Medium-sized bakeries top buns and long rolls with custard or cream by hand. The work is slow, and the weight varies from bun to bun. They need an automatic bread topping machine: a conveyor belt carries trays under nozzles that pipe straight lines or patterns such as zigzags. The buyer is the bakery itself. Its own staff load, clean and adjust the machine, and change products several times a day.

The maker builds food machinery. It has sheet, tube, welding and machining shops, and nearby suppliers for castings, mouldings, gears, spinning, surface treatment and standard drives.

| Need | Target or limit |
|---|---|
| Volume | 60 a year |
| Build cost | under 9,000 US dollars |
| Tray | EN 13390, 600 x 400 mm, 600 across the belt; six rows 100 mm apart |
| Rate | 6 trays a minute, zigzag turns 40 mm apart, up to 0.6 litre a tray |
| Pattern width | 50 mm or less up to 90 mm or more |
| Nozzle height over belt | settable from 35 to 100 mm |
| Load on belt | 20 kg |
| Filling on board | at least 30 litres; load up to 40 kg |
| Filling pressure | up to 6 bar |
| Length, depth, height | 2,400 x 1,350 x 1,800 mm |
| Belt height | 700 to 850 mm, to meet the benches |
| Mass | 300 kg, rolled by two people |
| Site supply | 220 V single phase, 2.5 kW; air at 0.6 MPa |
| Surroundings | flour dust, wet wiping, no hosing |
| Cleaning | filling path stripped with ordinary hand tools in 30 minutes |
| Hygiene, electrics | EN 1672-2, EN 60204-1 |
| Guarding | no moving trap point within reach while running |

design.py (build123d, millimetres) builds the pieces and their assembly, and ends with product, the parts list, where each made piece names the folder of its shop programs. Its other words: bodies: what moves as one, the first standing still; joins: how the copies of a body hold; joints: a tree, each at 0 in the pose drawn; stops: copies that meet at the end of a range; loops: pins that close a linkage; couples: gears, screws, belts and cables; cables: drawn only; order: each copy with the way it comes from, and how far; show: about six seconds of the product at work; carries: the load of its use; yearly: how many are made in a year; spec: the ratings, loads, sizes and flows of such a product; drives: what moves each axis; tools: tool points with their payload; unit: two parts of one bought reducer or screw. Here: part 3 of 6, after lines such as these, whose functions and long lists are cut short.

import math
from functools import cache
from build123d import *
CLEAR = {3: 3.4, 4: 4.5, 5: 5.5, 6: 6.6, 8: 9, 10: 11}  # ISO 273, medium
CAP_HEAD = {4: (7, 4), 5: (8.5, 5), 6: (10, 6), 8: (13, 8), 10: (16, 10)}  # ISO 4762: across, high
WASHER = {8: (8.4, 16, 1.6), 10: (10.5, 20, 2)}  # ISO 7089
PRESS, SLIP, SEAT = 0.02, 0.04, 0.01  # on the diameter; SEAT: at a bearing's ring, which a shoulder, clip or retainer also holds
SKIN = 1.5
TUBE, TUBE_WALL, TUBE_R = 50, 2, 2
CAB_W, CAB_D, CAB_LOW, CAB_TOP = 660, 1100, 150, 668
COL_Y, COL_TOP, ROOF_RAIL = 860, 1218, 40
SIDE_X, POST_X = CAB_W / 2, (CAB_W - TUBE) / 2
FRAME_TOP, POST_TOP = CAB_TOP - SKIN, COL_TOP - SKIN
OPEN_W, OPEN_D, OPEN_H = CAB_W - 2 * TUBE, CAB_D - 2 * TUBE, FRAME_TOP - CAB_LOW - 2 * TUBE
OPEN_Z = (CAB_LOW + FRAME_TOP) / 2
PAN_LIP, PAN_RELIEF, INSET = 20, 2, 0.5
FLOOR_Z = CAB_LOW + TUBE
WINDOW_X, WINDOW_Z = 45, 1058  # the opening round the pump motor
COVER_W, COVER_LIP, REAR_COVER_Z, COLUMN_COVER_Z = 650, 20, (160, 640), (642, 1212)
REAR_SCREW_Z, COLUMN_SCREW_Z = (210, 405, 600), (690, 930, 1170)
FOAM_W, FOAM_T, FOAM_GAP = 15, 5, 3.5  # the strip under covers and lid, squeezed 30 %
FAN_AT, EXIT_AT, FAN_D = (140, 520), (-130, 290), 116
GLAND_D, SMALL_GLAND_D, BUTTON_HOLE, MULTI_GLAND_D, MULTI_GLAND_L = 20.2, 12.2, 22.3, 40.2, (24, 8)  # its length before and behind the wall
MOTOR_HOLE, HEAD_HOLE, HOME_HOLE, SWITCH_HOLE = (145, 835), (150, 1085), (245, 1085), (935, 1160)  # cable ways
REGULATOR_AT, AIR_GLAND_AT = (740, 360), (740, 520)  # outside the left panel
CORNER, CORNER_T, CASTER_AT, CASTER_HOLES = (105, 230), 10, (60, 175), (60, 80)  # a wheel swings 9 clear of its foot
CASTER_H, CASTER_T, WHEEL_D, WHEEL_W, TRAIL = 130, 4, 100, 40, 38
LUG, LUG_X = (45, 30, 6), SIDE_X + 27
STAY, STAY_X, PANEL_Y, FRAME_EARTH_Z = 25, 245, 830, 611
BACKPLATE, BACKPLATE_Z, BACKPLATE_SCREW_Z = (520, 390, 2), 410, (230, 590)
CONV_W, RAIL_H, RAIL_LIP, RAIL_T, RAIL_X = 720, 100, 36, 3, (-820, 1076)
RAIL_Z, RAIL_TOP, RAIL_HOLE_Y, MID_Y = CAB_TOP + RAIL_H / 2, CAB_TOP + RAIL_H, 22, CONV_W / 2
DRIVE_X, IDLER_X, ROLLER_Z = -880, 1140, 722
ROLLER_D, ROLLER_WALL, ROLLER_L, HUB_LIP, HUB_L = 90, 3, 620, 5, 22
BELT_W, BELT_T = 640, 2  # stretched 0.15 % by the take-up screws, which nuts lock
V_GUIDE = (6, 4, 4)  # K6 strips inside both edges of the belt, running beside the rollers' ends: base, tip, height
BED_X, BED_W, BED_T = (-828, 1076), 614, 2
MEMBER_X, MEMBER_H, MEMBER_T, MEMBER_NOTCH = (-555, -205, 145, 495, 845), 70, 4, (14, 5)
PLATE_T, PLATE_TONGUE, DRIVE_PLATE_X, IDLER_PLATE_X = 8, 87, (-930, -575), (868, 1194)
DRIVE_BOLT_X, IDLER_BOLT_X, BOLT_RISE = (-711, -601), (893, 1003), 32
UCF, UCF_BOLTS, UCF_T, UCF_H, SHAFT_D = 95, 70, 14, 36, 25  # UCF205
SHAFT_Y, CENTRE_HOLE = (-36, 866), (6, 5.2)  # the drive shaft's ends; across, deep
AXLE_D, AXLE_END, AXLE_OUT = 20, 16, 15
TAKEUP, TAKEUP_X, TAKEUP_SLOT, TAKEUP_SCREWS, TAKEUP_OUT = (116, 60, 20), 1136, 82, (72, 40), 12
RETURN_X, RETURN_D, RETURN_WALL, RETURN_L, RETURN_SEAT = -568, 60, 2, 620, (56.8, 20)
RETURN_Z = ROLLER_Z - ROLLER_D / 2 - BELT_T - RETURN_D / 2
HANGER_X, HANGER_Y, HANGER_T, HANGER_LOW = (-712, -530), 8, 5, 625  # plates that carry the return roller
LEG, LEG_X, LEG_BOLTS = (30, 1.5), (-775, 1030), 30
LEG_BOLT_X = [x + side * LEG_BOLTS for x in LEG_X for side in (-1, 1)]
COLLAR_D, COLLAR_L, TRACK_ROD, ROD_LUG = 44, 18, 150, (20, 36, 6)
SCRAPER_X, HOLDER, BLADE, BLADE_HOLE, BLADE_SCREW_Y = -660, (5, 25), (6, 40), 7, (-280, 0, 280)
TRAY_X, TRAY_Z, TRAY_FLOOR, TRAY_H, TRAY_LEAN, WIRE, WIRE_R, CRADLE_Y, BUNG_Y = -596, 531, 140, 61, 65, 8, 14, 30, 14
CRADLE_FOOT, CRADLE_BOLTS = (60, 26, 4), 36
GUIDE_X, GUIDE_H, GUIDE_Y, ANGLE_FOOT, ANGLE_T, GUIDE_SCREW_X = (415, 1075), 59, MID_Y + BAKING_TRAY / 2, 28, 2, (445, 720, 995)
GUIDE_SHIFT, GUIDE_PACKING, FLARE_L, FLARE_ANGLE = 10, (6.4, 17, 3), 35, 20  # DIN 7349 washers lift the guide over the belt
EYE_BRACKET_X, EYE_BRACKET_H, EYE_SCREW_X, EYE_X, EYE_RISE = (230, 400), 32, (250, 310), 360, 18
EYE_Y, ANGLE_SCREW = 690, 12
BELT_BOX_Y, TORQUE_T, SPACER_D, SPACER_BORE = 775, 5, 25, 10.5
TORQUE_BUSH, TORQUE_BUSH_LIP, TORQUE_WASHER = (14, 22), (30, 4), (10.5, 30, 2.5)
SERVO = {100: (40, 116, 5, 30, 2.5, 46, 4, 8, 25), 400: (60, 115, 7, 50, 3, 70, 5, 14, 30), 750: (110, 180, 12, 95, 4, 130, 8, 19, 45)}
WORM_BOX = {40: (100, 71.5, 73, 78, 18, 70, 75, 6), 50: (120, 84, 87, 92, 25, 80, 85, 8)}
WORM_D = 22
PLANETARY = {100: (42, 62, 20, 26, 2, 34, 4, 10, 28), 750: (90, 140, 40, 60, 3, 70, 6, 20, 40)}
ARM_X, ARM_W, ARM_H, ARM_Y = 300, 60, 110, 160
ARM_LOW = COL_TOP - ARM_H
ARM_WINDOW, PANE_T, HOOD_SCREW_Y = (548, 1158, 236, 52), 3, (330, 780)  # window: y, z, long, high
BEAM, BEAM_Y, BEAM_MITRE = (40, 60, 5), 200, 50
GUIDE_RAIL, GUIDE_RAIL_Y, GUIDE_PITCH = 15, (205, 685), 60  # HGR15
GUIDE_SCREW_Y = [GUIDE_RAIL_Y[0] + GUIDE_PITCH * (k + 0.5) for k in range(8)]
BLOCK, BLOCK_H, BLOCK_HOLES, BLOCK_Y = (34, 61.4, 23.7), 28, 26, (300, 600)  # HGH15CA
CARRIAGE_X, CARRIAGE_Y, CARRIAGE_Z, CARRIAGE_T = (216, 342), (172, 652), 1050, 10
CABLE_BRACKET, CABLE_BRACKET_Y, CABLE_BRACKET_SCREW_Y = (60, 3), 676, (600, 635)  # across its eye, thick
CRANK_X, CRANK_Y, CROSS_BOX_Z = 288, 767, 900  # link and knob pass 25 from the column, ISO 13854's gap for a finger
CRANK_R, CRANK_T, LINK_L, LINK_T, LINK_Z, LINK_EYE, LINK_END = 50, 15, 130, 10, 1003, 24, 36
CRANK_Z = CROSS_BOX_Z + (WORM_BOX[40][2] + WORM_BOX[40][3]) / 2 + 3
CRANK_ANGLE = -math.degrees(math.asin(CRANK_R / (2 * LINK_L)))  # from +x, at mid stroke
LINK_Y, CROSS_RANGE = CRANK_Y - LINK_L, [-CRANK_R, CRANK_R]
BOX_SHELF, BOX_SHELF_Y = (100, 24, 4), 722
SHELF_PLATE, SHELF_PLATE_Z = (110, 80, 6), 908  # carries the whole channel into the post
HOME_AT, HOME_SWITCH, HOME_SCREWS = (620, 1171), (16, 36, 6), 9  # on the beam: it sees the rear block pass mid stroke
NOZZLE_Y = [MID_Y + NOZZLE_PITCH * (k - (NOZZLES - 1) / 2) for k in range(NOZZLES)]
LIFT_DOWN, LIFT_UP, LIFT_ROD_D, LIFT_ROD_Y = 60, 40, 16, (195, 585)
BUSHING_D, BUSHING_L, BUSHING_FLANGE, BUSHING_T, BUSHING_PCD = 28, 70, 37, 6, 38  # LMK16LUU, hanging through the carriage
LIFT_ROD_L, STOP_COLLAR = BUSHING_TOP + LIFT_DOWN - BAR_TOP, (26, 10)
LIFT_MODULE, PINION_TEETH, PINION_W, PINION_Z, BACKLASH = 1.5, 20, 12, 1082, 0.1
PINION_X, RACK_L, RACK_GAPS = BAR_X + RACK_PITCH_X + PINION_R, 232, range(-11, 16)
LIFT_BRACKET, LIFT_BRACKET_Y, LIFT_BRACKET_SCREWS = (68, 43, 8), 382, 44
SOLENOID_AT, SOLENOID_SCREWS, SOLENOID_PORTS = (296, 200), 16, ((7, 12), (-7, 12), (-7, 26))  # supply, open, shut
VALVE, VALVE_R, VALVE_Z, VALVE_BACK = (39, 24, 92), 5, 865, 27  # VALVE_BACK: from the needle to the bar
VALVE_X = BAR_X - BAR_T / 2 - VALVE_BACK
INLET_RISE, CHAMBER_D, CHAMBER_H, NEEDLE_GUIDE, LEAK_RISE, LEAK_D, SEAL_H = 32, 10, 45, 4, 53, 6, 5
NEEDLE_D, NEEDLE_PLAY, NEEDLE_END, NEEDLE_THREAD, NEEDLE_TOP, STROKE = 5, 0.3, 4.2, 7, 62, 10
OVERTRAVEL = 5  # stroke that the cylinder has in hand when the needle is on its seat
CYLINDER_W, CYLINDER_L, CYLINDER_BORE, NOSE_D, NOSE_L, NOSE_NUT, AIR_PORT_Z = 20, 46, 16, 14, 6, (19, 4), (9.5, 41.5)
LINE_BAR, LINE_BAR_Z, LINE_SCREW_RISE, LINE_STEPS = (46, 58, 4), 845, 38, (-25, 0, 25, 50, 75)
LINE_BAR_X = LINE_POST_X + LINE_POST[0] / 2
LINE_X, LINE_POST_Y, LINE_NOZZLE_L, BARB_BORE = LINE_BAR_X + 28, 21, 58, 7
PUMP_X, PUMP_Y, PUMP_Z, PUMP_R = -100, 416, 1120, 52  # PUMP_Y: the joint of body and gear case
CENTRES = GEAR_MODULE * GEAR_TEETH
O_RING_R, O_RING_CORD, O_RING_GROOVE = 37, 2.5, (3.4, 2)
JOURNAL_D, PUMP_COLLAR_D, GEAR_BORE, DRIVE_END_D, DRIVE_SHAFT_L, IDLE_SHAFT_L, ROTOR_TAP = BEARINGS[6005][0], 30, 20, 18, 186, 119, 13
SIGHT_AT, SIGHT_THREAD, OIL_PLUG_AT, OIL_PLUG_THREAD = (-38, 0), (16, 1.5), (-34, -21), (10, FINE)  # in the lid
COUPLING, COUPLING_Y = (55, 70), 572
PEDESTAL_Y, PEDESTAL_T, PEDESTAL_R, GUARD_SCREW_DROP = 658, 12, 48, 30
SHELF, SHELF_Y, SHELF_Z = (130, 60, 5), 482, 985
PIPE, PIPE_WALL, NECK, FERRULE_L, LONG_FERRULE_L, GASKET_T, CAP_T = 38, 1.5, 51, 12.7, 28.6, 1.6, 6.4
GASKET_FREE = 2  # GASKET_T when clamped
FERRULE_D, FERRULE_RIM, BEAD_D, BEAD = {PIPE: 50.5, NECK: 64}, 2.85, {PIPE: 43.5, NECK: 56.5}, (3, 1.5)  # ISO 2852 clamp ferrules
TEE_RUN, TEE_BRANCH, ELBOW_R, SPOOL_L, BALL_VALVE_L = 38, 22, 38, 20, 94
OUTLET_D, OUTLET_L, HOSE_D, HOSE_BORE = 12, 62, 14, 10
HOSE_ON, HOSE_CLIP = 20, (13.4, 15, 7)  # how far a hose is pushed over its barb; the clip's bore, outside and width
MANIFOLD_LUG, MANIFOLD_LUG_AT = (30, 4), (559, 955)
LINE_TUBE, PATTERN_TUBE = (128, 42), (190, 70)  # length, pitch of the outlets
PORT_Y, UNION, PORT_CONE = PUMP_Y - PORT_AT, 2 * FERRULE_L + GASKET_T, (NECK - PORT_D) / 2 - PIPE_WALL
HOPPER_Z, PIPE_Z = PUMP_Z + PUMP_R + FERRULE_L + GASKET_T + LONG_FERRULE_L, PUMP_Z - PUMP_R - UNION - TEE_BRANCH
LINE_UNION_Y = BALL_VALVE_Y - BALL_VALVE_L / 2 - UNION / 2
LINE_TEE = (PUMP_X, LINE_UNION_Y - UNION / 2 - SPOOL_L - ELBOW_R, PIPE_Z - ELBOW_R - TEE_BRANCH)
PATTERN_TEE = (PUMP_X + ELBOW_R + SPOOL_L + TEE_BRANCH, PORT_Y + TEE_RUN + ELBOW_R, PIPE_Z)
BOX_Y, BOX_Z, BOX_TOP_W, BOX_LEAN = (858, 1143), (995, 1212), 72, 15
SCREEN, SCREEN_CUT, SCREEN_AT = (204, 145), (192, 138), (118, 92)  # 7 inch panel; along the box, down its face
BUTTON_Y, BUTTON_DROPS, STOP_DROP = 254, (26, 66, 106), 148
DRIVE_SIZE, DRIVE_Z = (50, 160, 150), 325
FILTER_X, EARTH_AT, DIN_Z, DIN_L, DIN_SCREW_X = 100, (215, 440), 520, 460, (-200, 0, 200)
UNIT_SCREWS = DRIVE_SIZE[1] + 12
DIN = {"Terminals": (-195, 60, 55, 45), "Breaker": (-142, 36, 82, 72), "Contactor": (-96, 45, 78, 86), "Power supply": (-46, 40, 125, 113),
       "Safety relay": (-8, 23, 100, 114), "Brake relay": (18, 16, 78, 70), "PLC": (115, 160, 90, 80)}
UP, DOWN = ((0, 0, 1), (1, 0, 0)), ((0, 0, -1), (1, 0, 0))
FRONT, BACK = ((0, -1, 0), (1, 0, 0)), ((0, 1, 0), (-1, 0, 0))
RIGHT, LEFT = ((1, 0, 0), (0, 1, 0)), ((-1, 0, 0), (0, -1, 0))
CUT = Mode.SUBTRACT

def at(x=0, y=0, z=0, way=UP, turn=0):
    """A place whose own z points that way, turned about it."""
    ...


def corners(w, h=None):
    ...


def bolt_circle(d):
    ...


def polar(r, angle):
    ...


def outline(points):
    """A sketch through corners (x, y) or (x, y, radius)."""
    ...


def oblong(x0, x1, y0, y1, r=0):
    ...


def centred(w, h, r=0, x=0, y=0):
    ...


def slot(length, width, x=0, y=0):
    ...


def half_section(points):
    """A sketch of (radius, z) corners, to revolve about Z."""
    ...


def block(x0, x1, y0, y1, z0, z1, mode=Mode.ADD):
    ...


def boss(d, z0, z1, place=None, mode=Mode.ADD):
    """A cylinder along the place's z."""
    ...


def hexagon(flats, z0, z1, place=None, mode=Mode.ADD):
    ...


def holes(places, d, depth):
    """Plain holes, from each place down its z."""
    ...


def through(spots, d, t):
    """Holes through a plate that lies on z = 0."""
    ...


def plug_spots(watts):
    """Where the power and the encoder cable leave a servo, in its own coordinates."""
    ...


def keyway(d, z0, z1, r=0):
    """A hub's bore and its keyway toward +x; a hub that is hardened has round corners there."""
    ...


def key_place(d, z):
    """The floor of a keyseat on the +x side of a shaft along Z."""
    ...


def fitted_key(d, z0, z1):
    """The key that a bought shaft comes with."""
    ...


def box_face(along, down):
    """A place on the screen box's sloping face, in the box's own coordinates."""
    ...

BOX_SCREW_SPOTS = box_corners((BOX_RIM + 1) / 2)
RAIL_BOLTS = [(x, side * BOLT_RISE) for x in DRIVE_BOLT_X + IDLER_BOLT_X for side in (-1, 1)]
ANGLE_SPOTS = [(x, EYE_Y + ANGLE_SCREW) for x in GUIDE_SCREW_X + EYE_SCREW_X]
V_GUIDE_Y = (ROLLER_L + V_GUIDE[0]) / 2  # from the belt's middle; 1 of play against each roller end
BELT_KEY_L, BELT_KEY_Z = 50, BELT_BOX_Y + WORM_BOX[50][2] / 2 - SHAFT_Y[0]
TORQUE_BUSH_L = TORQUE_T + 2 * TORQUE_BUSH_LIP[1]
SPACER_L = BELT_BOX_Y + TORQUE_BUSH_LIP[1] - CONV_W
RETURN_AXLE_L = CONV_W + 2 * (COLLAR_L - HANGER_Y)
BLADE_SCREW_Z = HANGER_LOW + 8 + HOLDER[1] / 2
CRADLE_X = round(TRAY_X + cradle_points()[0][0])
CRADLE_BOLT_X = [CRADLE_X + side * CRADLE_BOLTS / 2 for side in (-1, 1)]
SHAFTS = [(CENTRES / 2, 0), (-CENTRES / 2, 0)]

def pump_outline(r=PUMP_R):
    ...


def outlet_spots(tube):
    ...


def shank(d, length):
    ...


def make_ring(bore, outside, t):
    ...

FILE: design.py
AXLE_DROP = CASTER_H - WHEEL_D / 2


@cache
def make_caster_plate():
    with BuildPart() as plate:
        extrude(centred(CASTER_HOLES[0] + 22, CASTER_HOLES[1] + 22, 8), -CASTER_T)
        boss(58, -12, 0)
        holes([at(x, y) for x, y in corners(*CASTER_HOLES)], CLEAR[8], CASTER_T)
    return plate.part


@cache
def make_caster_fork():
    """The wheel trails toward +x."""
    half = WHEEL_W / 2 + 2
    with BuildPart() as fork:
        boss(62, -19, -12)
        extrude(Plane.XZ * outline([(-26, -19), (28, -19), (TRAIL + 15, -AXLE_DROP - 14, 12), (TRAIL - 14, -AXLE_DROP - 14, 12)]), half + 3, both=True)
        block(-40, 80, -half, half, -CASTER_H, -22, CUT)
        boss(12, -half - 3, half + 3, at(TRAIL, 0, -AXLE_DROP, FRONT))
        hexagon(14, -half - 9, half + 9, at(TRAIL, 0, -AXLE_DROP, FRONT))
        boss(30, -half, half, at(TRAIL, 0, -AXLE_DROP, FRONT), CUT)
        boss(12, -half, half, at(TRAIL, 0, -AXLE_DROP, FRONT))
    return fork.part


@cache
def make_caster_wheel():
    r, w = WHEEL_D / 2, WHEEL_W / 2
    half = [(6.1, w + 1.7), (14, w + 1.7), (16, w - 5), (32, w - 5), (35, w), (r, w, 11)]
    with BuildPart() as wheel:
        revolve(half_section(half + [(p[0], -p[1], *p[2:]) for p in half[::-1]]))
    return wheel.part


@cache
def make_belt():
    length, r, (base, tip, height) = IDLER_X - DRIVE_X, ROLLER_D / 2, V_GUIDE
    with BuildPart() as belt:
        extrude(slot(length + 2 * (r + BELT_T), 2 * (r + BELT_T)), BELT_W / 2, both=True)
        extrude(slot(length + 2 * r, 2 * r), BELT_W, both=True, mode=CUT)
        for z in (-V_GUIDE_Y, V_GUIDE_Y):
            strip = outline([(r, z - base / 2), (r, z + base / 2), (r - height, z + tip / 2), (r - height, z - tip / 2)])
            for turn in (0, 180):
                section = at(*polar(-length / 2, turn), turn=turn) * at(way=RIGHT) * strip
                extrude(section, length, dir=polar(1, turn))
                revolve(section, Axis(polar(-length / 2, turn), (0, 0, 1)), 180)
    return belt.part


@cache
def make_torque_bush():
    """One goes into the arm's eye from each side."""
    (bore, waist), (lip, t) = TORQUE_BUSH, TORQUE_BUSH_LIP
    with BuildPart() as bush:
        boss(lip, 0, t)
        boss(waist, t, TORQUE_BUSH_L / 2)
        boss(bore, 0, TORQUE_BUSH_L, mode=CUT)
    return bush.part


@cache
def make_bung():
    with BuildPart() as bung:
        revolve(half_section([(0, -11), (9, -11, 2), (9, 0), (6, 0), (6, SKIN), (6.7, SKIN), (5, 6), (0, 6)]))
    return bung.part


# ================================================================ bought: motors, reducers and guides
@cache
def make_servo_case(watts):
    """The flange's face lies on z = 0, and the shaft points up."""
    size, length, flange, pilot, rise, pcd, screw, shaft, _ = SERVO[watts]
    notch = CAP_HEAD[screw][0] + 1.5
    with BuildPart() as case:
        extrude(centred(size, size, size / 12), -length)
        for x, y in bolt_circle(pcd):
            extrude(Pos(0, 0, -flange) * centred(2 * notch, 2 * notch, notch / 2, x + math.copysign(notch / 2, x), y + math.copysign(notch / 2, y)), -length, mode=CUT)
        boss(pilot, 0, rise)
        for x, _, z in plug_spots(watts):
            block(size / 2, x, -8, 8, z - 10, z + 10)
        holes([at(x, y) for x, y in bolt_circle(pcd)], CLEAR[screw], flange)
        boss(shaft + 0.2, 3 - length, rise, mode=CUT)
        boss(0.5 * size, -0.62 * length, -0.12 * length, mode=CUT)  # the stator's bore
        boss(0.6 * size, -0.94 * length, -0.7 * length, mode=CUT)  # room for brake and encoder
    return case.part


@cache
def make_servo_rotor(watts):
    size, length, *_, shaft, reach = SERVO[watts]
    with BuildPart() as rotor:
        boss(shaft, 4 - length, reach)
        boss(0.5 * size - 1, -0.62 * length + 0.3, -0.12 * length - 0.3)  # magnets
        boss(0.5 * size, -0.9 * length, -0.9 * length + 1.5)  # encoder disc
        if watts == 100:
            boss(0.55 * size, -0.78 * length, -0.74 * length)  # brake disc
        fitted_key(shaft, 7, reach - 2)
    return rotor.part


def motor_face(size):
    """The motor's place on a worm gearbox."""
    return at(-WORM_BOX[size][5], size, 0, RIGHT)


@cache
def make_worm_case(size):
    """The hollow output lies along Z; the worm lies along X at y = size."""
    length, height, t, _, bore, reach, pcd, screw = WORM_BOX[size]
    pilot, rise, motor_pcd, motor_screw = SERVO[400][3:7]
    half, face = length / 2, motor_face(size)
    with BuildPart() as case:
        extrude(Pos(0, 0, -t / 2) * oblong(-half, half, -half, height, 7), t)
        for place in (at(0, -half, 0, FRONT), at(0, height, 0, BACK)):
            extrude(place * centred(length + 2, t - 34, 0), -8, mode=CUT)  # waist between the feet
            extrude([place * Pos(0, 0, -8) * centred(length - 20, 2.5, 0, 0, 9 * k) for k in (-1, 0, 1)], 5)  # cooling ribs
            holes([place * Pos(x, y) for x, y in corners(0.7 * length, t - 15)], screw + 0.6, 8)
        for place in (at(half, -6, 0, RIGHT), at(-half, -6, 0, LEFT)):
            extrude(place * centred(0.5 * length, t - 34, 6), -7, mode=CUT)
        boss(44, -4 - half - reach, 0, face * at(z=reach + half + 4))
        extrude(face * centred(64, 64, 6), 11)
        boss(pilot + SLIP, 0, rise + 1, face, CUT)
        boss(WORM_D - 3, 0, 5, face, CUT)
        boss(WORM_D + 1, 4.8, reach + half - 8, face, CUT)
        holes([face * at(x, y, 11) for x, y in bolt_circle(motor_pcd)], motor_screw, 11)
        boss(2 * size - WORM_D + 1, -11, 11, mode=CUT)
        boss(bore + 12.2, -t, t, mode=CUT)
        holes([at(x, y, side * t / 2, way) for x, y in bolt_circle(pcd) for side, way in ((1, UP), (-1, DOWN))], screw, 14)
    return case.part


@cache
def make_worm(size):
    """In the motor's coordinates; its teeth aren't drawn."""
    length, reach, shaft, depth = WORM_BOX[size][0], WORM_BOX[size][5], SERVO[400][7], SERVO[400][8]
    with BuildPart() as worm:
        boss(WORM_D + 0.8, 5, reach + length / 2 - 8.3)
        boss(WORM_D + 2, reach - 25, reach + 25, mode=CUT)
        boss(WORM_D - 1, reach - 25, reach + 25)
        keyway(shaft, 5, depth + 2)
    return worm.part


@cache
def make_worm_wheel(size):
    hub, bore = WORM_BOX[size][3:5]
    with BuildPart() as wheel:
        boss(bore + 12, -hub / 2, hub / 2)
        boss(2 * size - WORM_D, -10.7, 10.7)
        keyway(bore, -hub / 2, hub / 2)
    return wheel.part


@cache
def make_planetary_case(watts):
    """The output face lies on z = 0, the motor's face on z = -length."""
    body, length, adapter, pilot, rise, pcd, screw, shaft, _ = PLANETARY[watts]
    size, _, _, motor_pilot, motor_rise, motor_pcd, motor_screw, motor_shaft, _ = SERVO[watts]
    with BuildPart() as case:
        boss(body, -length, 0)
        extrude(Pos(0, 0, -length) * centred(max(size, body), max(size, body), size / 12), adapter)
        boss(pilot, 0, rise)
        boss(motor_pilot + SLIP, -length, motor_rise + 1 - length, mode=CUT)
        boss(motor_shaft + 7, -length, 6 - length, mode=CUT)
        boss(motor_shaft + 10.2, 5.8 - length, -0.3 * length, mode=CUT)
        boss(0.7 * body, -0.5 * length, -0.3 * length, mode=CUT)
        boss(shaft + 0.2, -length, rise, mode=CUT)
        holes([at(x, y) for x, y in bolt_circle(pcd)], screw, 2.5 * screw)
        holes([at(x, y, -length, DOWN) for x, y in bolt_circle(motor_pcd)], motor_screw, 2.5 * motor_screw)
    return case.part


@cache
def make_planetary_input(watts):
    length, shaft, reach = PLANETARY[watts][1], SERVO[watts][7], SERVO[watts][8]
    with BuildPart() as sun:
        boss(shaft + 10, 6 - length, -0.5 * length)
        keyway(shaft, 6 - length, reach + 2 - length)
    return sun.part


@cache
def make_planetary_output(watts):
    body, length, *_, shaft, reach = PLANETARY[watts]
    with BuildPart() as carrier:
        boss(0.7 * body - 1, 0.3 - 0.5 * length, -0.3 * length - 0.3)
        boss(shaft - PRESS, -0.4 * length, reach)
        fitted_key(shaft, 0.5 * reach, reach - 1)
    return carrier.part


@cache
def make_coupling():
    d, length = COUPLING
    with BuildPart() as coupling:
        boss(d, 0, length)
        for k in range(6):
            extrude(Rot(0, 0, 60 * k) * Pos(0, 0, length / 2 - 8) * centred(12, 7, 0, d / 2 - 2), 16, mode=CUT)  # the spider's arms
        keyway(PLANETARY[750][7], 0, length / 2)
        keyway(DRIVE_END_D, length / 2, length)
    return coupling.part


@cache
def make_guide_rail():
    """It lies along Y on z = 0, and hangs upside down in the arm."""
    half, middle = GUIDE_RAIL / 2, sum(GUIDE_RAIL_Y) / 2
    side = [(half, 0), (half, 5), (half - 2, 7), (half - 2, 9), (half, 11), (half, GUIDE_RAIL)]
    with BuildPart() as rail:
        extrude(Plane.XZ * outline(side + [(-x, z) for x, z in side[::-1]]), (GUIDE_RAIL_Y[1] - GUIDE_RAIL_Y[0]) / 2, both=True)
        through([(0, y - middle) for y in GUIDE_SCREW_Y], CLEAR[4], GUIDE_RAIL)
        holes([at(0, y - middle, GUIDE_RAIL) for y in GUIDE_SCREW_Y], 7.5, 5.3)
    return rail.part


@cache
def make_guide_block():
    w, length, h = BLOCK
    half = GUIDE_RAIL / 2 + 0.03
    side = [(half, 0), (half, 5.05), (half - 2, 7.05), (half - 2, 8.95), (half, 10.95), (half, GUIDE_RAIL + 0.03)]
    with BuildPart() as runner:
        block(-w / 2, w / 2, -length / 2, length / 2, BLOCK_H - h, BLOCK_H)
        extrude(Plane.XZ * outline(side + [(-x, z) for x, z in side[::-1]]), length, both=True, mode=CUT)
        holes([at(x, y, BLOCK_H) for x, y in corners(BLOCK_HOLES)], 4, 6)
    return runner.part


@cache
def make_stop_collar():
    d, width = STOP_COLLAR
    with BuildPart() as collar:
        add(make_ring(LIFT_ROD_D, d, width))
        block(-d, 0, -0.6, 0.6, 0, width, CUT)
        holes([at(-10.5, d / 2, width / 2, BACK)], 5.5, 8)
    return collar.part


@cache
def make_ball_bushing():
    with BuildPart() as bushing:
        extrude(centred(BUSHING_FLANGE, BUSHING_FLANGE, 4), BUSHING_T)
        boss(BUSHING_D, 0, BUSHING_L)
        boss(LIFT_ROD_D + SLIP, 0, BUSHING_L, mode=CUT)
        through(bolt_circle(BUSHING_PCD), CLEAR[4], BUSHING_T)
    return bushing.part


# ================================================================ bought: air, seals and sanitary fittings
PISTON_Z, PISTON_L, PISTON_ROD, ROD_THREAD = 19, 8, 6, 10


@cache
def make_cylinder_barrel():
    """Its nose screws down from z = 0, and its nut locks it with the ports toward the bar."""
    with BuildPart() as barrel:
        extrude(Pos(0, 0, NOSE_NUT[1]) * centred(CYLINDER_W, CYLINDER_W, 3), CYLINDER_L - NOSE_NUT[1])
        hexagon(NOSE_NUT[0], 0, NOSE_NUT[1], at(turn=90))
        boss(NOSE_D, -NOSE_L, 0)
        boss(PISTON_ROD + 0.1, -NOSE_L, PISTON_Z, mode=CUT)
        boss(CYLINDER_BORE, PISTON_Z - OVERTRAVEL, PISTON_Z + PISTON_L + STROKE, mode=CUT)
        holes([at(CYLINDER_W / 2, 0, z, RIGHT) for z in AIR_PORT_Z], 5, 4.5)
    return barrel.part


@cache
def make_piston():
    low = NEEDLE_TOP - VALVE[2]
    with BuildPart() as piston:
        boss(NEEDLE_D, low, low + ROD_THREAD)
        boss(PISTON_ROD, low + ROD_THREAD, PISTON_Z)
        boss(CYLINDER_BORE - 0.1, PISTON_Z, PISTON_Z + PISTON_L)
        for side in (-1, 1):
            extrude(Pos(side * PISTON_ROD / 2, 0, low + ROD_THREAD + 0.5) * centred(1, PISTON_ROD), 3, mode=CUT)  # spanner flats
    return piston.part


@cache
def make_air_fitting(tee):
    """A push-in tee, or the elbow that ends the chain."""
    with BuildPart() as fitting:
        boss(5, -4, 0)
        hexagon(8, 0, 4)
        boss(9, -13 if tee else -5, 13, at(z=7, way=FRONT))
        boss(4, -13 if tee else -2, 13, at(z=7, way=FRONT), CUT)
    return fitting.part


ELBOW_OUT, BARB_L = 13, 36


@cache
def make_hose_elbow():
    """Screws in along -z; its barb points to +y."""
    barb = at(z=ELBOW_OUT, way=BACK)
    with BuildPart() as elbow:
        boss(10, -6, 0)
        block(-7, 7, -7, 8, 0, ELBOW_OUT + 7)
        boss(10, 0, BARB_L, barb)
        boss(11.5, BARB_L - 9, BARB_L - 5, barb)
        boss(7, -6, ELBOW_OUT + 3, mode=CUT)
        boss(7.2, -3, BARB_L, barb, CUT)
    return elbow.part


@cache
def make_throttle():
    with BuildPart() as valve:
        boss(OUTLET_D, -2.5, 6)
        hexagon(18, 6, 34)
        boss(10, 34, OUTLET_L)
        boss(11.5, OUTLET_L - 9, OUTLET_L - 5)
        boss(11, 0, 15, at(z=20, way=BACK))
        block(-3, 3, 13, 20, 8, 32)
        boss(7.5, -5, OUTLET_L, mode=CUT)
    return valve.part


@cache
def make_hose_end():
    return make_ring(HOSE_BORE, HOSE_D, HOSE_ON)  # the length that lies on a barb; the rest of each hose is one of the cables


@cache
def make_hose_clip():
    """Screwed tight; its worm lies toward +y."""
    bore, outside, width = HOSE_CLIP
    with BuildPart() as clip:
        boss(outside, 0, width)
        boss(width - 1, -7, 9, at(0, outside / 2 + 2, width / 2, RIGHT))
        boss(bore, 0, width, mode=CUT)
    return clip.part


@cache
def make_solenoid_valve():
    with BuildPart() as valve:
        block(-14, 14, -11, 11, 0, 34)
        through([(side * SOLENOID_SCREWS / 2, 0) for side in (-1, 1)], CLEAR[4], 34)
        for x, z in SOLENOID_PORTS:
            boss(10, 0, 10, at(x, 11, z, BACK))
    return valve.part


@cache
def make_solenoid_coil():
    with BuildPart() as coil:
        extrude(Plane.YZ.offset(14) * centred(24, 30, 4, 0, 22), 24)
        boss(14, 0, 4, at(38, 0, 22, RIGHT))
    return coil.part


@cache
def make_lip_seal(bore, outside, t):
    a, b = bore / 2, outside / 2
    with BuildPart() as seal:
        revolve(half_section([(a, 0.5), (a + 0.25 * (b - a), 0.5), ((a + b) / 2, 0.6 * t), (b - 0.25 * (b - a), 0), (b, 0), (b, t), (a + 0.2, t)]))
    return seal.part


@cache
def make_o_ring():
    with BuildPart() as ring:
        with BuildSketch(Plane.YZ):
            with Locations((O_RING_R, 0)):
                Circle(O_RING_CORD / 2)
        sweep(path=pump_outline(O_RING_R).outer_wire())
    return ring.part


@cache
def make_round_ring(bore, cord):
    with BuildPart() as ring:
        Torus((bore + cord) / 2, cord / 2)
    return ring.part


@cache
def make_sight_glass():
    with BuildPart() as glass:
        shank(SIGHT_THREAD[0], 10)
        hexagon(22, 0, 7)
        holes([at(z=7)], 14, 1)
        holes([at(z=-10, way=DOWN)], 11, 13)
    return glass.part


@cache
def make_oil_plug():
    with BuildPart() as plug:
        shank(OIL_PLUG_THREAD[0], 8)
        boss(14, 0, 3)
        hexagon(5, -2, 3, mode=CUT)
    return plug.part


@cache
def make_filler_cap():
    with BuildPart() as cap:
        boss(12, -12, 0)
        revolve(half_section([(0, 0), (9, 0), (9, 5), (14, 5), (14, 25, 3), (0, 25)]))
    return cap.part


def flange_back(size, r):
    """The height of a ferrule's 20 degree back at that radius."""
    return FERRULE_RIM + (FERRULE_D[size] / 2 - r) * math.tan(math.radians(20))


def bead(size, z0, z1, mode):
    """The gasket's bead, or its groove."""
    r, half = BEAD_D[size] / 2, BEAD[0] / 2
    revolve(Plane.XZ * oblong(r - half, r + half, z0, z1, 1), mode=mode)


@cache
def make_ferrule(size, length=FERRULE_L):
    """Its face lies on z = 0."""
    r, rim = size / 2, FERRULE_D[size] / 2
    with BuildPart() as ferrule:
        revolve(half_section([(r - PIPE_WALL, 0), (rim, 0), (rim, FERRULE_RIM), (r, flange_back(size, r)), (r, length), (r - PIPE_WALL, length)]))
        bead(size, -BEAD[1], BEAD[1], CUT)
    return ferrule.part


@cache
def make_blind_cap():
    r, rim = PIPE / 2, FERRULE_D[PIPE] / 2
    with BuildPart() as cap:
        revolve(half_section([(0, 0), (rim, 0), (rim, FERRULE_RIM), (r, flange_back(PIPE, r)), (r, CAP_T), (0, CAP_T)]))
        bead(PIPE, -BEAD[1], BEAD[1], CUT)
    return cap.part


SWITCH_PLUG = (28, 0, 48)

@cache
def make_pressure_switch():
    """Its flush diaphragm closes the manifold as a blind cap does; its plug points to +x."""
    with BuildPart() as switch:
        add(make_blind_cap())
        boss(PIPE - 4, CAP_T, 22)
        revolve(half_section([(0, 22), (PIPE / 2, 22), (PIPE / 2, 70, 3), (0, 70)]))
        boss(14, 0, SWITCH_PLUG[0], at(z=SWITCH_PLUG[2], way=RIGHT))
    return switch.part


@cache
def make_gasket(size):
    with BuildPart() as gasket:
        boss(FERRULE_D[size], (GASKET_T - GASKET_FREE) / 2, (GASKET_T + GASKET_FREE) / 2)
        boss(size - 2 * PIPE_WALL, -GASKET_FREE, GASKET_FREE, mode=CUT)
        bead(size, -BEAD[1], GASKET_T + BEAD[1], Mode.ADD)
    return gasket.part


@cache
def make_clamp_half(size, side):
    """Centred on the gasket, hinged on +x. The half toward +y has the wing nut, whose screw passes the other's lug."""
    rim, lip, g = FERRULE_D[size] / 2, size / 2 + 2.5, GASKET_T / 2
    out = rim + 6
    half = [(rim + 1, g + flange_back(size, rim + 1)), (lip, g + flange_back(size, lip)), (lip, 8), (out, 8, 3)]
    screw = at(-out - 7, way=BACK)
    with BuildPart() as clamp:
        revolve(half_section(half + [(p[0], -p[1], *p[2:]) for p in half[::-1]]))
        extrude(oblong(-out - 14, 2 - out, -9, 9, 3), 6, both=True)
        extrude(oblong(out - 3, out + 7, -8, 8, 4), 5, both=True)
        split(bisect_by=Plane.XZ, keep=Keep.BOTTOM if side > 0 else Keep.TOP)
        boss(7, -14, 24, screw, Mode.ADD if side > 0 else CUT)
        if side > 0:
            boss(12, 9, 24, screw)
            extrude(Plane.YZ.offset(-out - 7) * outline([(22, -4), (48, -14, 6), (48, 14, 6), (22, 4)]), 3, both=True)
    return clamp.part


@cache
def make_tee():
    """Its run lies along Y, and its short branch points up."""
    with BuildPart() as tee:
        boss(PIPE, -TEE_RUN, TEE_RUN, at(way=FRONT))
        boss(PIPE - 0.2, 0, TEE_BRANCH)
        boss(PIPE - 2 * PIPE_WALL, -TEE_RUN, TEE_RUN, at(way=FRONT), CUT)
        boss(PIPE - 2 * PIPE_WALL - 0.2, 0, TEE_BRANCH, mode=CUT)
    return tee.part


@cache
def make_elbow():
    """It bends round Z, from +x to +y."""
    with BuildPart() as elbow:
        with BuildSketch(Plane.XZ):
            with Locations((ELBOW_R, 0)):
                Circle(PIPE / 2)
                Circle(PIPE / 2 - PIPE_WALL, mode=CUT)
        revolve(revolution_arc=90)
    return elbow.part


BALL_D, BALL_BORE, LEVER_Z = 44, 28, 70


@cache
def make_ball_valve():
    way, half = at(way=FRONT), BALL_VALVE_L / 2
    with BuildPart() as body:
        boss(PIPE, -half, half, way)
        boss(54, -20, 20, way)
        for y in (-25, 25):
            extrude(Plane.XZ.offset(y) * centred(56, 56, 9), 5, both=True)
        for x, z in corners(44):
            hexagon(9, -35, 35, at(x, 0, z, FRONT))
        boss(24, 0, 42)
        boss(BALL_BORE, -half, half, way, CUT)
        Sphere(BALL_D / 2 + 0.05, mode=CUT)
        boss(10.1, 0, 42, mode=CUT)
    return body.part


@cache
def make_valve_ball():
    """Shut: its bore and its lever lie across the pipe."""
    with BuildPart() as ball:
        Sphere(BALL_D / 2)
        boss(10, 0, 52)
        boss(BALL_BORE - 0.2, -BALL_D, BALL_D, at(way=RIGHT), CUT)
        extrude(Plane.XZ * outline([(12, 44), (12, 48), (-20, 48), (-42, LEVER_Z + 4), (-142, LEVER_Z + 4), (-142, LEVER_Z - 2),
                                    (-45, LEVER_Z - 2), (-23, 44)]), 9, both=True)
    return ball.part


# ================================================================ bought: electrics; a panel's face lies on z = 0
@cache
def make_screen():
    with BuildPart() as screen:
        extrude(centred(*SCREEN, 4), 6)
        extrude(centred(SCREEN_CUT[0] - 0.2, SCREEN_CUT[1] - 0.2, 2), -34)
        extrude(Pos(0, 0, 5) * centred(170, 112), 1, mode=CUT)
    return screen.part


@cache
def make_screen_glass():
    with BuildPart() as glass:
        extrude(Pos(0, 0, 5) * centred(170, 112), 0.8)
    return glass.part


def plunger(mode=Mode.ADD):
    boss(8, 2, 9, mode=mode)
    boss(14, 0, 2, mode=mode)


@cache
def make_button_body():
    with BuildPart() as body:
        revolve(half_section([(0, -44), (11.1, -44), (11.1, 0), (15, 0), (15, 11), (13.5, 14), (11.5, 14), (11.5, 9), (0, 9)]))
        plunger(CUT)
    return body.part


@cache
def make_button_cap():
    with BuildPart() as cap:
        boss(22.8, 9, 16)
        fillet(cap.edges().sort_by(Axis.Z)[-1], 2)
        plunger()
    return cap.part


@cache
def make_stop_head():
    with BuildPart() as head:
        revolve(half_section([(0, 9), (11.4, 9), (11.4, 15), (15, 15), (15, 30), (20, 32), (20, 44, 5), (0, 47)]))
        plunger()
    return head.part


@cache
def make_isolator():
    with BuildPart() as switch:
        extrude(centred(64, 64, 6), 8)
        boss(BUTTON_HOLE - 0.1, -55, 0)
        boss(44, 8, 16)
        block(-5, 5, -24, 24, 16, 32)
    return switch.part


@cache
def make_gland():
    with BuildPart() as gland:
        boss(GLAND_D - 0.1, -10, 0)
        hexagon(24, 0, 5)
        revolve(half_section([(0, 5), (11.5, 5), (11.5, 26, 6), (0, 26)]))
        boss(12, -10, 26, mode=CUT)
    return gland.part


@cache
def make_small_gland():
    with BuildPart() as gland:
        boss(SMALL_GLAND_D - 0.1, -8, 0)
        hexagon(15, 0, 4)
        revolve(half_section([(0, 4), (7, 4), (7, 19, 4), (0, 19)]))
        boss(4.5, -8, 19, mode=CUT)
    return gland.part


CARRIAGE_WAYS = tuple((*polar(10, 90 + 72 * k), d) for k, d in enumerate((5, 4, 6, 6, 4)))
MOTOR_WAYS = ((9, 0, 8), (-9, 0, 6), (0, -10, 4))


@cache
def make_multi_gland(ways):
    """M40, with a split insert that seals and grips each line; ways: x, y, diameter."""
    out, back = MULTI_GLAND_L
    with BuildPart() as gland:
        boss(MULTI_GLAND_D - 0.1, -back, 0)
        hexagon(46, 0, 5)
        revolve(half_section([(0, 5), (22, 5), (22, out, 6), (0, out)]))
        for x, y, d in ways:
            boss(d + 0.2, -back, out, at(x, y), CUT)
    return gland.part


@cache
def make_oblong_grommet(w, h, r, t):
    grown = lambda by: centred(w + 2 * by, h + 2 * by, r + by)
    with BuildPart() as grommet:
        extrude(grown(4), 3)
        extrude(grown(0), -t)
        extrude(Pos(0, 0, -t) * grown(0.7), -2)
        extrude(grown(-3), t + 3, both=True, mode=CUT)
    return grommet.part


@cache
def make_air_inlet():
    with BuildPart() as inlet:
        boss(GLAND_D - 0.1, -16, 0)
        hexagon(24, 0, 8)
        boss(20, 8, 62)
        hexagon(22, 40, 62)
        boss(12, 62, 80)
        for z in (46, 62):
            boss(7, 0, 28, at(z=z, way=FRONT))
        boss(6.2, -16, 80, mode=CUT)
    return inlet.part


@cache
def make_sensor(d, out, back):
    """A threaded barrel whose face stands out from its nut."""
    with BuildPart() as sensor:
        boss(d, -back, out)
        hexagon(d + 5, 0, 3.5)
    return sensor.part


@cache
def make_flat_sensor():
    """Its screws lie on y = 0; its lower end looks along -z."""
    w, h, t = HOME_SWITCH
    with BuildPart() as sensor:
        extrude(oblong(-w / 2, w / 2, 5 - h, 5, 1), t)
        through([(side * HOME_SCREWS / 2, 0) for side in (-1, 1)], CLEAR[3], t)
    return sensor.part


def filter_grille(depth):
    """Louvres and a neck; the filter mat behind them isn't drawn"""
    extrude(centred(148, 148, 8), 10)
    boss(FAN_D - 0.2, -depth, 0)
    boss(FAN_D - 8, -depth, 4, mode=CUT)
    extrude([slot(112, 7, 0, 13 * k) for k in range(-4, 5)], 10, mode=CUT)


@cache
def make_exit_filter():
    with BuildPart() as unit:
        filter_grille(15)
    return unit.part


@cache
def make_fan():
    with BuildPart() as fan:
        filter_grille(40)
        boss(42, -36, 5)
        for k in range(7):
            extrude(Rot(0, 0, 360 * k / 7) * Pos(0, 0, -32) * oblong(18, 51, -1, 1), 22)
    return fan.part


def mounting_strip(w):
    """The back of a unit that two M4 screws hold."""
    reach = UNIT_SCREWS / 2
    extrude(centred(w, 2 * reach + 12, 2), 2)
    through([(0, -reach), (0, reach)], CLEAR[4], 2)


@cache
def make_servo_drive():
    w, h, depth = DRIVE_SIZE
    with BuildPart() as drive:
        mounting_strip(w)
        extrude(centred(w, h, 2), depth - 10)
        for k in range(4):
            block(-w / 2 + 3 + 5 * k, -w / 2 + 6 + 5 * k, -h / 2, h / 2, 2, 60, CUT)  # heat sink
        for y in (-55, -18, 18, 55):
            block(-10, 10, y - 13, y + 13, depth - 10, depth)  # plugs: motor, encoder, control, mains
    return drive.part


@cache
def make_mains_filter():
    with BuildPart() as unit:
        mounting_strip(50)
        extrude(centred(50, 130, 4), 45)
    return unit.part


@cache
def make_air_regulator():
    axis = at(z=32, way=BACK)
    with BuildPart() as unit:
        mounting_strip(30)
        block(-22, 22, 0, 42, 0, 54)
        boss(38, -72, 0, axis)
        boss(30, 42, 74, axis)
        boss(40, 54, 70, at(0, 21))
    return unit.part


@cache
def make_din_rail():
    side = [(13.5, 0), (13.5, 6.5), (17.5, 6.5), (17.5, 7.5), (12.5, 7.5), (12.5, 1)]  # EN 60715, 35 x 7.5
    with BuildPart() as rail:
        extrude(Plane.YZ * outline(side + [(-y, z) for y, z in side[::-1]]), DIN_L / 2, both=True)
        through([(x, 0) for x in DIN_SCREW_X], CLEAR[4], 1)
    return rail.part


@cache
def make_din_unit(name):
    _, w, h, depth = DIN[name]
    with BuildPart() as unit:
        block(-w / 2, w / 2, -h / 2, h / 2, 4.5, 0.7 * depth)
        block(-w / 2, w / 2, -h / 2 + 14, h / 2 - 14, 0.7 * depth, depth)
        block(-w, w, -17.5, 17.5, 6.5, 7.5, CUT)
        block(-w, w, -14, 14, 4.5, 6.5, CUT)
        count = max(int(w // 12), 1)
        holes([at((k - (count - 1) / 2) * 11, side * (h / 2 - 7), 0.7 * depth) for k in range(count) for side in (-1, 1)], 6, 5)  # terminals
    return unit.part


@cache
def make_earth_lug():
    with BuildPart() as lug:
        extrude(slot(25, 10, 7.5), 1)
        through([(0, 0)], 5.3, 1)
    return lug.part


# ================================================================ where each copy stands
SIDES = (-1, 1)


def across(y):
    """A place beside the front rail, and its twin beside the rear rail."""
    return y, CONV_W - y


def inward(x, y, z):
    return [at(x, y, z, BACK), at(x, CONV_W - y, z, FRONT)]


def outward(x, y, z):
    return [at(x, y, z, FRONT), at(x, CONV_W - y, z, BACK, 180)]


def on_shafts(z):
    return [PUMP * at(x, y, z) for x, y in SHAFTS]


def tee_ends(tee, reach):
    x, y, z = tee
    return [at(x, y - reach, z, FRONT), at(x, y + reach, z, BACK, 180)]


def face(union, side):
    """The place of the ferrule or cap on that side of a gasket."""
    return union * at(z=side * GASKET_T / 2, way=UP if side > 0 else DOWN)


def outlets(tee, tube):
    return sorted((tee[0], tee[1] + s * (TEE_RUN + z), tee[2]) for s in SIDES for z in outlet_spots(tube))


LEVELS = (CAB_LOW + TUBE / 2, FRAME_TOP - TUBE / 2)
SKIN_X, COL_FACE, COVER_Y, PANEL_FACE = SIDE_X - INSET, COL_Y + INSET, CAB_D + FOAM_GAP + SKIN, PANEL_Y + BACKPLATE[2]
CASTER_Z, ROLLER_END = CAB_LOW - CORNER_T, MID_Y - ROLLER_L / 2
LEGS = [(x, y) for y in across(RAIL_HOLE_Y) for x in LEG_X]
FEET = [(s * POST_X, y) for y in (TUBE / 2, CAB_D - TUBE / 2) for s in SIDES] + LEGS
CASTERS = [(s * (SIDE_X - CASTER_AT[0]), y, turn) for y, turns in ((CASTER_AT[1], (190, 270)), (CAB_D - CASTER_AT[1], (225, 260))) for s, turn in zip(SIDES, turns)]
CASTER_PLACES = [at(x, y, CASTER_Z, UP, turn) for x, y, turn in CASTERS]
CASTER_BOLTS = [at(x + u, y + v, CASTER_Z - CASTER_T, DOWN) for x, y, _ in CASTERS for u, v in corners(*CASTER_HOLES)]
BOX = at(SIDE_X, BOX_Y[0] + SKIN, BOX_Z[0])
BOX_LID = at(SIDE_X, BOX_Y[1] + FOAM_GAP + SKIN, BOX_Z[0], FRONT)
BUTTONS = [BOX * box_face(BUTTON_Y, drop) for drop in BUTTON_DROPS]
ROLLER_SHAFT = at(DRIVE_X, SHAFT_Y[0], ROLLER_Z, BACK, 90)
TORQUE_EYE = at(DRIVE_BOLT_X[0], CONV_W, RAIL_Z - BOLT_RISE, BACK)
FLANGE_BEARINGS = [p * Rot(0, 0, 90) for p in outward(DRIVE_X, RAIL_T, ROLLER_Z)]
TAKEUPS = outward(TAKEUP_X, RAIL_T, ROLLER_Z)
BELT_BOX = at(DRIVE_X, BELT_BOX_Y + WORM_BOX[50][2] / 2, ROLLER_Z, BACK, 90)
BELT_MOTOR = BELT_BOX * motor_face(50)
CROSS_BOX = at(CRANK_X, CRANK_Y, CROSS_BOX_Z + WORM_BOX[40][2] / 2)
CROSS_MOTOR = CROSS_BOX * motor_face(40) * Rot(0, 0, -90)
CRANK = at(CRANK_X, CRANK_Y, CRANK_Z, UP, 180 + CRANK_ANGLE)
PIN_X, PIN_Y, _ = (CRANK * Pos(-CRANK_R, 0, 0)).position
LINK = at(PIN_X, PIN_Y, LINK_Z, UP, math.degrees(math.atan2(LINK_Y - PIN_Y, CRANK_X - PIN_X)))
HOME = at(ARM_X - BEAM[0] / 2, *HOME_AT, LEFT)
CABLE_GRIP = at(CARRIAGE_X[0] - CABLE_BRACKET[1], CABLE_BRACKET_Y, HEAD_HOLE[1], LEFT)
LIFT = at(PINION_X, LIFT_BRACKET_Y, PINION_Z, FRONT)
LIFT_MOTOR = LIFT * at(z=-PLANETARY[100][1])
VALVES = [at(VALVE_X, y, VALVE_Z) for y in NOZZLE_Y]
CYLINDERS = [p * at(z=VALVE[2]) for p in VALVES]
PUMP = at(PUMP_X, PUMP_Y, PUMP_Z, FRONT)
PUMP_DRIVE = at(PUMP_X + CENTRES / 2, PEDESTAL_Y, PUMP_Z, FRONT)
PUMP_MOTOR = PUMP_DRIVE * at(z=-PLANETARY[750][1])
NECK_UNION = at(PUMP_X, PORT_Y, PUMP_Z + PUMP_R + UNION / 2, UP, -90)
PIPE_UNIONS = [at(PUMP_X, PORT_Y, PUMP_Z - PUMP_R - UNION / 2), at(PUMP_X, LINE_UNION_Y, PIPE_Z, FRONT)]
END_UNIONS = tee_ends(LINE_TEE, TEE_RUN + LINE_TUBE[0] + UNION / 2) + tee_ends(PATTERN_TEE, TEE_RUN + PATTERN_TUBE[0] + UNION / 2)
CLAMPS = PIPE_UNIONS + [END_UNIONS[0], END_UNIONS[1], END_UNIONS[2] * Rot(0, 180, 0), END_UNIONS[3] * Rot(0, 0, 180)]
LINE_OUTLETS, PATTERN_OUTLETS = outlets(LINE_TEE, LINE_TUBE), outlets(PATTERN_TEE, PATTERN_TUBE)
TIPS = VALVES + [at(LINE_X, y, LINE_BAR_Z) for y in NOZZLE_Y]
AIR_CHAINS = [[p * at(CYLINDER_W / 2, 0, z, RIGHT, 90) for p in CYLINDERS] for z in AIR_PORT_Z]  # open, shut
OUTLET_BARBS = [at(x + PIPE / 2 + OUTLET_L, y, z, RIGHT) for x, y, z in LINE_OUTLETS + PATTERN_OUTLETS]
NOZZLE_BARBS = ([at(LINE_X, y, LINE_BAR_Z + LINE_BAR[2] + LINE_NOZZLE_L, UP, 90) for y in NOZZLE_Y]
                + [p * at(VALVE_BACK - VALVE[0] - ELBOW_OUT, 0, INLET_RISE + BARB_L, UP, 90) for p in VALVES])
MANIFOLD_SEAT = at(PUMP_X + SHELF[0] / 2, *MANIFOLD_LUG_AT, RIGHT)
TAKEUP_Y = across(RAIL_T - TAKEUP_OUT)
REGULATOR = at(-SKIN_X, *REGULATOR_AT, LEFT)
HANGER_BOLTS = [(x, y) for y in across(RAIL_HOLE_Y) for x in CRADLE_BOLT_X] + [(x, y) for y in across(RAIL_HOLE_Y) for x in LEG_BOLT_X]
EARTHS = [at(s * STAY_X, PANEL_Y, FRAME_EARTH_Z, BACK, 90 - 90 * s) for s in SIDES] + [at(EARTH_AT[0], PANEL_FACE, EARTH_AT[1], BACK)]

AT = {
    # frame and skins
    "Front post": [at(s * POST_X, TUBE / 2, CAB_LOW) for s in SIDES],
    "Rear post": [at(s * POST_X, CAB_D - TUBE / 2, CAB_LOW) for s in SIDES],
    "Column post": [at(s * POST_X, COL_Y + TUBE / 2, FRAME_TOP) for s in SIDES],
    "Side rail": [at(s * POST_X, TUBE, z, BACK) for s in SIDES for z in LEVELS],
    "Cross rail": [at(-OPEN_W / 2, y, z, RIGHT) for y in (TUBE / 2, CAB_D - TUBE / 2) for z in LEVELS]
    + [at(-OPEN_W / 2, y, SHELF_Z - SHELF[1] - TUBE / 2, RIGHT) for y in (COL_FACE + SKIN + TUBE / 2, CAB_D - TUBE / 2)],
    "Roof rail": [at(-OPEN_W / 2, y, POST_TOP - ROOF_RAIL / 2, RIGHT) for y in (COL_Y + TUBE / 2, CAB_D - TUBE / 2)],
    "Roof tie": [at(s * POST_X, COL_Y + TUBE, POST_TOP - ROOF_RAIL / 2, BACK) for s in SIDES],
    "Panel stay": [at(s * STAY_X, PANEL_Y - STAY / 2, FLOOR_Z) for s in SIDES],
    "Corner plate": [at(-SIDE_X, 0, CASTER_Z), at(SIDE_X, 0, CAB_LOW, DOWN, 180), at(-SIDE_X, CAB_D, CAB_LOW, DOWN), at(SIDE_X, CAB_D, CASTER_Z, UP, 180)],
    "Rail lug": [at(s * SIDE_X, y, CAB_TOP - LUG[2], UP, 90 - 90 * s) for s in SIDES for y in across(RAIL_HOLE_Y)],
    "Front panel": [at(0, INSET, OPEN_Z, BACK)],
    "Left panel": [at(-SKIN_X, CAB_D / 2, OPEN_Z, RIGHT)],
    "Right panel": [at(SKIN_X, CAB_D / 2, OPEN_Z, LEFT)],
    "Floor pan": [at(0, CAB_D / 2, FLOOR_Z, DOWN)],
    "Deck": [at(z=FRAME_TOP)],
    "Column front": [at(0, COL_FACE + SKIN, CAB_TOP, FRONT)],
    "Column right": [at(SKIN_X - SKIN, COL_Y + TUBE, CAB_TOP, RIGHT)],
    "Column left": [at(-SKIN_X, COL_Y + TUBE, CAB_TOP, RIGHT)],
    "Motor bay": [at(WINDOW_X, COL_Y, WINDOW_Z)],
    "Roof": [at(0, (COL_Y + CAB_D) / 2, POST_TOP)],
    "Rear cover": [at(0, COVER_Y, REAR_COVER_Z[0], FRONT)],
    "Column cover": [at(0, COVER_Y, COLUMN_COVER_Z[0], FRONT)],
    "Rear foam": [at(0, COVER_Y - SKIN, 0, FRONT)],
    "Column foam": [at(0, COVER_Y - SKIN, 0, FRONT)],
    "Rivet nut": [at(s * POST_X, CAB_D, z, FRONT) for s in SIDES for z in REAR_SCREW_Z + COLUMN_SCREW_Z]
    + [at(s * STAY_X, PANEL_Y, z, FRONT) for s in SIDES for z in (*BACKPLATE_SCREW_Z, FRAME_EARTH_Z)] + [EARTHS[2] * at(way=DOWN)],
    "Large rivet nut": [at(s * LUG_X, y, CAB_TOP) for y in across(RAIL_HOLE_Y) for s in SIDES] + [at(x, y, RAIL_TOP, DOWN) for x, y in ANGLE_SPOTS]
    + [at(LINE_BAR_X, y, LINE_BAR_Z + LINE_SCREW_RISE + step, LEFT) for y in across(LINE_POST_Y) for step in LINE_STEPS] + [MANIFOLD_SEAT * at(way=DOWN)]
    + [at(x, y, CAB_TOP) for x, y in HANGER_BOLTS],
    "Cover screw": [at(s * POST_X, COVER_Y, z, BACK) for s in SIDES for z in REAR_SCREW_Z + COLUMN_SCREW_Z],
    "Pump shelf": [at(PUMP_X, SHELF_Y, SHELF_Z)],
    "Gearbox shelf": [at(CRANK_X, BOX_SHELF_Y, CROSS_BOX_Z)],
    "Shelf plate": [at(CRANK_X, COL_Y, SHELF_PLATE_Z, FRONT)],
    "Foot": [at(x, y) for x, y in FEET],
    "Foot pad": [at(x, y) for x, y in FEET],
    "Foot nut": [at(x, y, CASTER_Z, DOWN) for x, y in FEET],
    "Caster plate": [at(x, y, CASTER_Z) for x, y, _ in CASTERS],
    "Caster fork": CASTER_PLACES,
    "Caster wheel": [p * at(TRAIL, 0, -AXLE_DROP, FRONT) for p in CASTER_PLACES],
    "Caster bolt": CASTER_BOLTS,
    # arm and screen box
    "Arm beam": [at(ARM_X, COL_Y, POST_TOP - BEAM[1] / 2, FRONT)],
    "Arm cheek": [at(ARM_X - ARM_W / 2, ARM_Y, ARM_LOW, RIGHT)],
    "Window cheek": [at(ARM_X + ARM_W / 2 - SKIN, ARM_Y, ARM_LOW, RIGHT)],
    "Arm hood": [at(ARM_X, ARM_Y, ARM_LOW)],
    "Arm pane": [at(ARM_X + ARM_W / 2 - SKIN - PANE_T, *ARM_WINDOW[:2], RIGHT)],
    "Hood screw": [at(ARM_X, y, COL_TOP) for y in HOOD_SCREW_Y],
    "Box shell": [BOX],
    "Box end": [at(SIDE_X, BOX_Y[0] + SKIN, BOX_Z[0], FRONT)],
    "Box frame": [at(SIDE_X, BOX_Y[1], BOX_Z[0], FRONT)],
    "Box lid": [BOX_LID],
    "Box foam": [BOX_LID * at(z=SKIN)],
    "Box screw": [BOX_LID * at(x, y, 0, DOWN) for x, y in BOX_SCREW_SPOTS],
    "Box back": [BOX * at(way=RIGHT)],
    "Screen": [BOX * box_face(*SCREEN_AT)],
    "Screen glass": [BOX * box_face(*SCREEN_AT)],
    "Button": BUTTONS,
    "Button cap": BUTTONS,
    "Stop button": [BOX * box_face(BUTTON_Y, STOP_DROP)],
    "Stop head": [BOX * box_face(BUTTON_Y, STOP_DROP)],
    # conveyor
    "Front rail": [at(0, 0, RAIL_Z)],
    "Rear rail": [at(0, CONV_W, RAIL_Z)],
    "Cross member": [at(x - MEMBER_T / 2, MID_Y, RAIL_TOP - RAIL_T, RIGHT) for x in MEMBER_X],
    "Slider bed": [at(sum(BED_X) / 2, MID_Y, RAIL_TOP - RAIL_T)],
    "Lug bolt": [at(s * LUG_X, y, CAB_TOP - LUG[2], DOWN) for s in SIDES for y in across(RAIL_HOLE_Y)],
    "Drive plate": [at(DRIVE_X, y, RAIL_Z, FRONT) for y in (RAIL_T + PLATE_T, CONV_W - RAIL_T)],
    "Idler plate": [at(TAKEUP_X, y, RAIL_Z, FRONT) for y in (RAIL_T + PLATE_T, CONV_W - RAIL_T)],
    "Rail bolt": [at(x, 0, RAIL_Z + z, FRONT) for x, z in RAIL_BOLTS] + [at(x, CONV_W, RAIL_Z + z, BACK) for x, z in RAIL_BOLTS[1:]],
    "Roller tube": [at(x, ROLLER_END + HUB_LIP, ROLLER_Z, BACK) for x in (DRIVE_X, IDLER_X)],
    "Drive hub": inward(DRIVE_X, ROLLER_END, ROLLER_Z),
    "Idler hub": inward(IDLER_X, ROLLER_END, ROLLER_Z),
    "Roller shaft": [ROLLER_SHAFT],
    "Roller key": [ROLLER_SHAFT * key_place(SHAFT_D, BELT_KEY_Z)],
    "Flange housing": FLANGE_BEARINGS,
    "Bearing insert": FLANGE_BEARINGS,
    "Insert screw": [p * at(SHAFT_D / 2 + 6, 0, UCF_H - 4.5, RIGHT) for p in FLANGE_BEARINGS],
    "Flange washer": [p * at(x, y, UCF_T) for p in FLANGE_BEARINGS for x, y in corners(UCF_BOLTS)],
    "Flange bolt": [p * at(x, y, UCF_T + WASHER[10][2]) for p in FLANGE_BEARINGS for x, y in corners(UCF_BOLTS)],
    "Idler axle": [at(IDLER_X, MID_Y, ROLLER_Z, BACK)],
    "Idler bearing outer": inward(IDLER_X, ROLLER_END, ROLLER_Z),
    "Idler bearing inner": inward(IDLER_X, ROLLER_END, ROLLER_Z),
    "Take-up frame": TAKEUPS,
    "Frame screw": [p * at(x, y, TAKEUP[2]) for p in TAKEUPS for x, y in corners(*TAKEUP_SCREWS)],
    "Take-up screw": [at(IDLER_X - AXLE_END / 2 - 80, y, ROLLER_Z, LEFT) for y in TAKEUP_Y],
    "Take-up nut": [at(TAKEUP_X - TAKEUP[0] / 2, y, ROLLER_Z, LEFT) for y in TAKEUP_Y],
    "Belt": [at((DRIVE_X + IDLER_X) / 2, MID_Y, ROLLER_Z, FRONT)],
    "Belt gearbox": [BELT_BOX],
    "Belt worm": [BELT_MOTOR],
    "Belt worm wheel": [BELT_BOX],
    "Belt motor": [BELT_MOTOR],
    "Belt motor rotor": [BELT_MOTOR],
    "Torque arm": [at(DRIVE_X, BELT_BOX_Y, ROLLER_Z, FRONT)],
    "Torque screw": [at(DRIVE_X + x, BELT_BOX_Y - TORQUE_T, ROLLER_Z + z, FRONT) for x, z in bolt_circle(WORM_BOX[50][6])],
    "Torque spacer": [TORQUE_EYE],
    "Torque bush": [TORQUE_EYE * at(z=SPACER_L - TORQUE_BUSH_L), TORQUE_EYE * at(z=SPACER_L, way=DOWN)],
    "Torque washer": [TORQUE_EYE * at(z=SPACER_L)],
    "Torque bolt": [TORQUE_EYE * at(z=SPACER_L + TORQUE_WASHER[2])],
    "Guide packing": [at(x, y, RAIL_TOP) for x, y in ANGLE_SPOTS if x in GUIDE_SCREW_X],
    "Tray guide": [at(0, GUIDE_Y, RAIL_TOP + GUIDE_PACKING[2])],
    "Eye bracket": [at(0, EYE_Y, RAIL_TOP)],
    "Guide screw": [at(x, y, RAIL_TOP + ANGLE_T + (GUIDE_PACKING[2] if x in GUIDE_SCREW_X else 0)) for x, y in ANGLE_SPOTS],
    "Photocell": [at(EYE_X, EYE_Y, RAIL_TOP + EYE_RISE, FRONT)],
    "Return plate": [at(RETURN_X, y, RETURN_Z, FRONT) for y in (HANGER_Y + HANGER_T, CONV_W - HANGER_Y)],
    "Rod lug": [at(HANGER_X[0] + ROD_LUG[2], HANGER_Y, RETURN_Z, LEFT), at(HANGER_X[0], CONV_W - HANGER_Y, RETURN_Z, RIGHT)],
    "Return tube": [at(RETURN_X, MID_Y - RETURN_L / 2, RETURN_Z, BACK)],
    "Return bush": inward(RETURN_X, MID_Y - RETURN_L / 2, RETURN_Z),
    "Return axle": [at(RETURN_X, MID_Y - RETURN_AXLE_L / 2, RETURN_Z, BACK)],
    "Axle collar": outward(RETURN_X, HANGER_Y, RETURN_Z),
    "Collar screw": [at(RETURN_X + AXLE_D / 2 + 10, y, RETURN_Z, RIGHT) for y in across(HANGER_Y - COLLAR_L / 2)],
    "Tracking rod": [at(RETURN_X - AXLE_D / 2 - TRACK_ROD, y, RETURN_Z, LEFT) for y in across(HANGER_Y - COLLAR_L / 2)],
    "Tracking nut": [at(x, y, RETURN_Z, way) for y in across(HANGER_Y - COLLAR_L / 2) for x, way in ((HANGER_X[0], LEFT), (HANGER_X[0] + ROD_LUG[2], RIGHT))],
    "Scraper holder": [at(SCRAPER_X - HOLDER[0], MID_Y, BLADE_SCREW_Z, RIGHT)],
    "Nip guard": [at(RETURN_X, MID_Y, RETURN_Z, UP, turn) for turn in (0, 180)],
    "Scraper blade": [at(SCRAPER_X, MID_Y, BLADE_SCREW_Z, RIGHT)],
    "Blade washer": [at(SCRAPER_X + BLADE[0], MID_Y + y, BLADE_SCREW_Z, RIGHT) for y in BLADE_SCREW_Y],
    "Blade screw": [at(SCRAPER_X + BLADE[0] + 1, MID_Y + y, BLADE_SCREW_Z, RIGHT) for y in BLADE_SCREW_Y],
    "Tray cradle": [at(TRAY_X, y, TRAY_Z, FRONT) for y in across(CRADLE_Y)],
    "Cradle foot": [at(CRADLE_X, y, CAB_TOP - CRADLE_FOOT[2], UP, turn) for y, turn in zip(across(RAIL_HOLE_Y), (0, 180))],
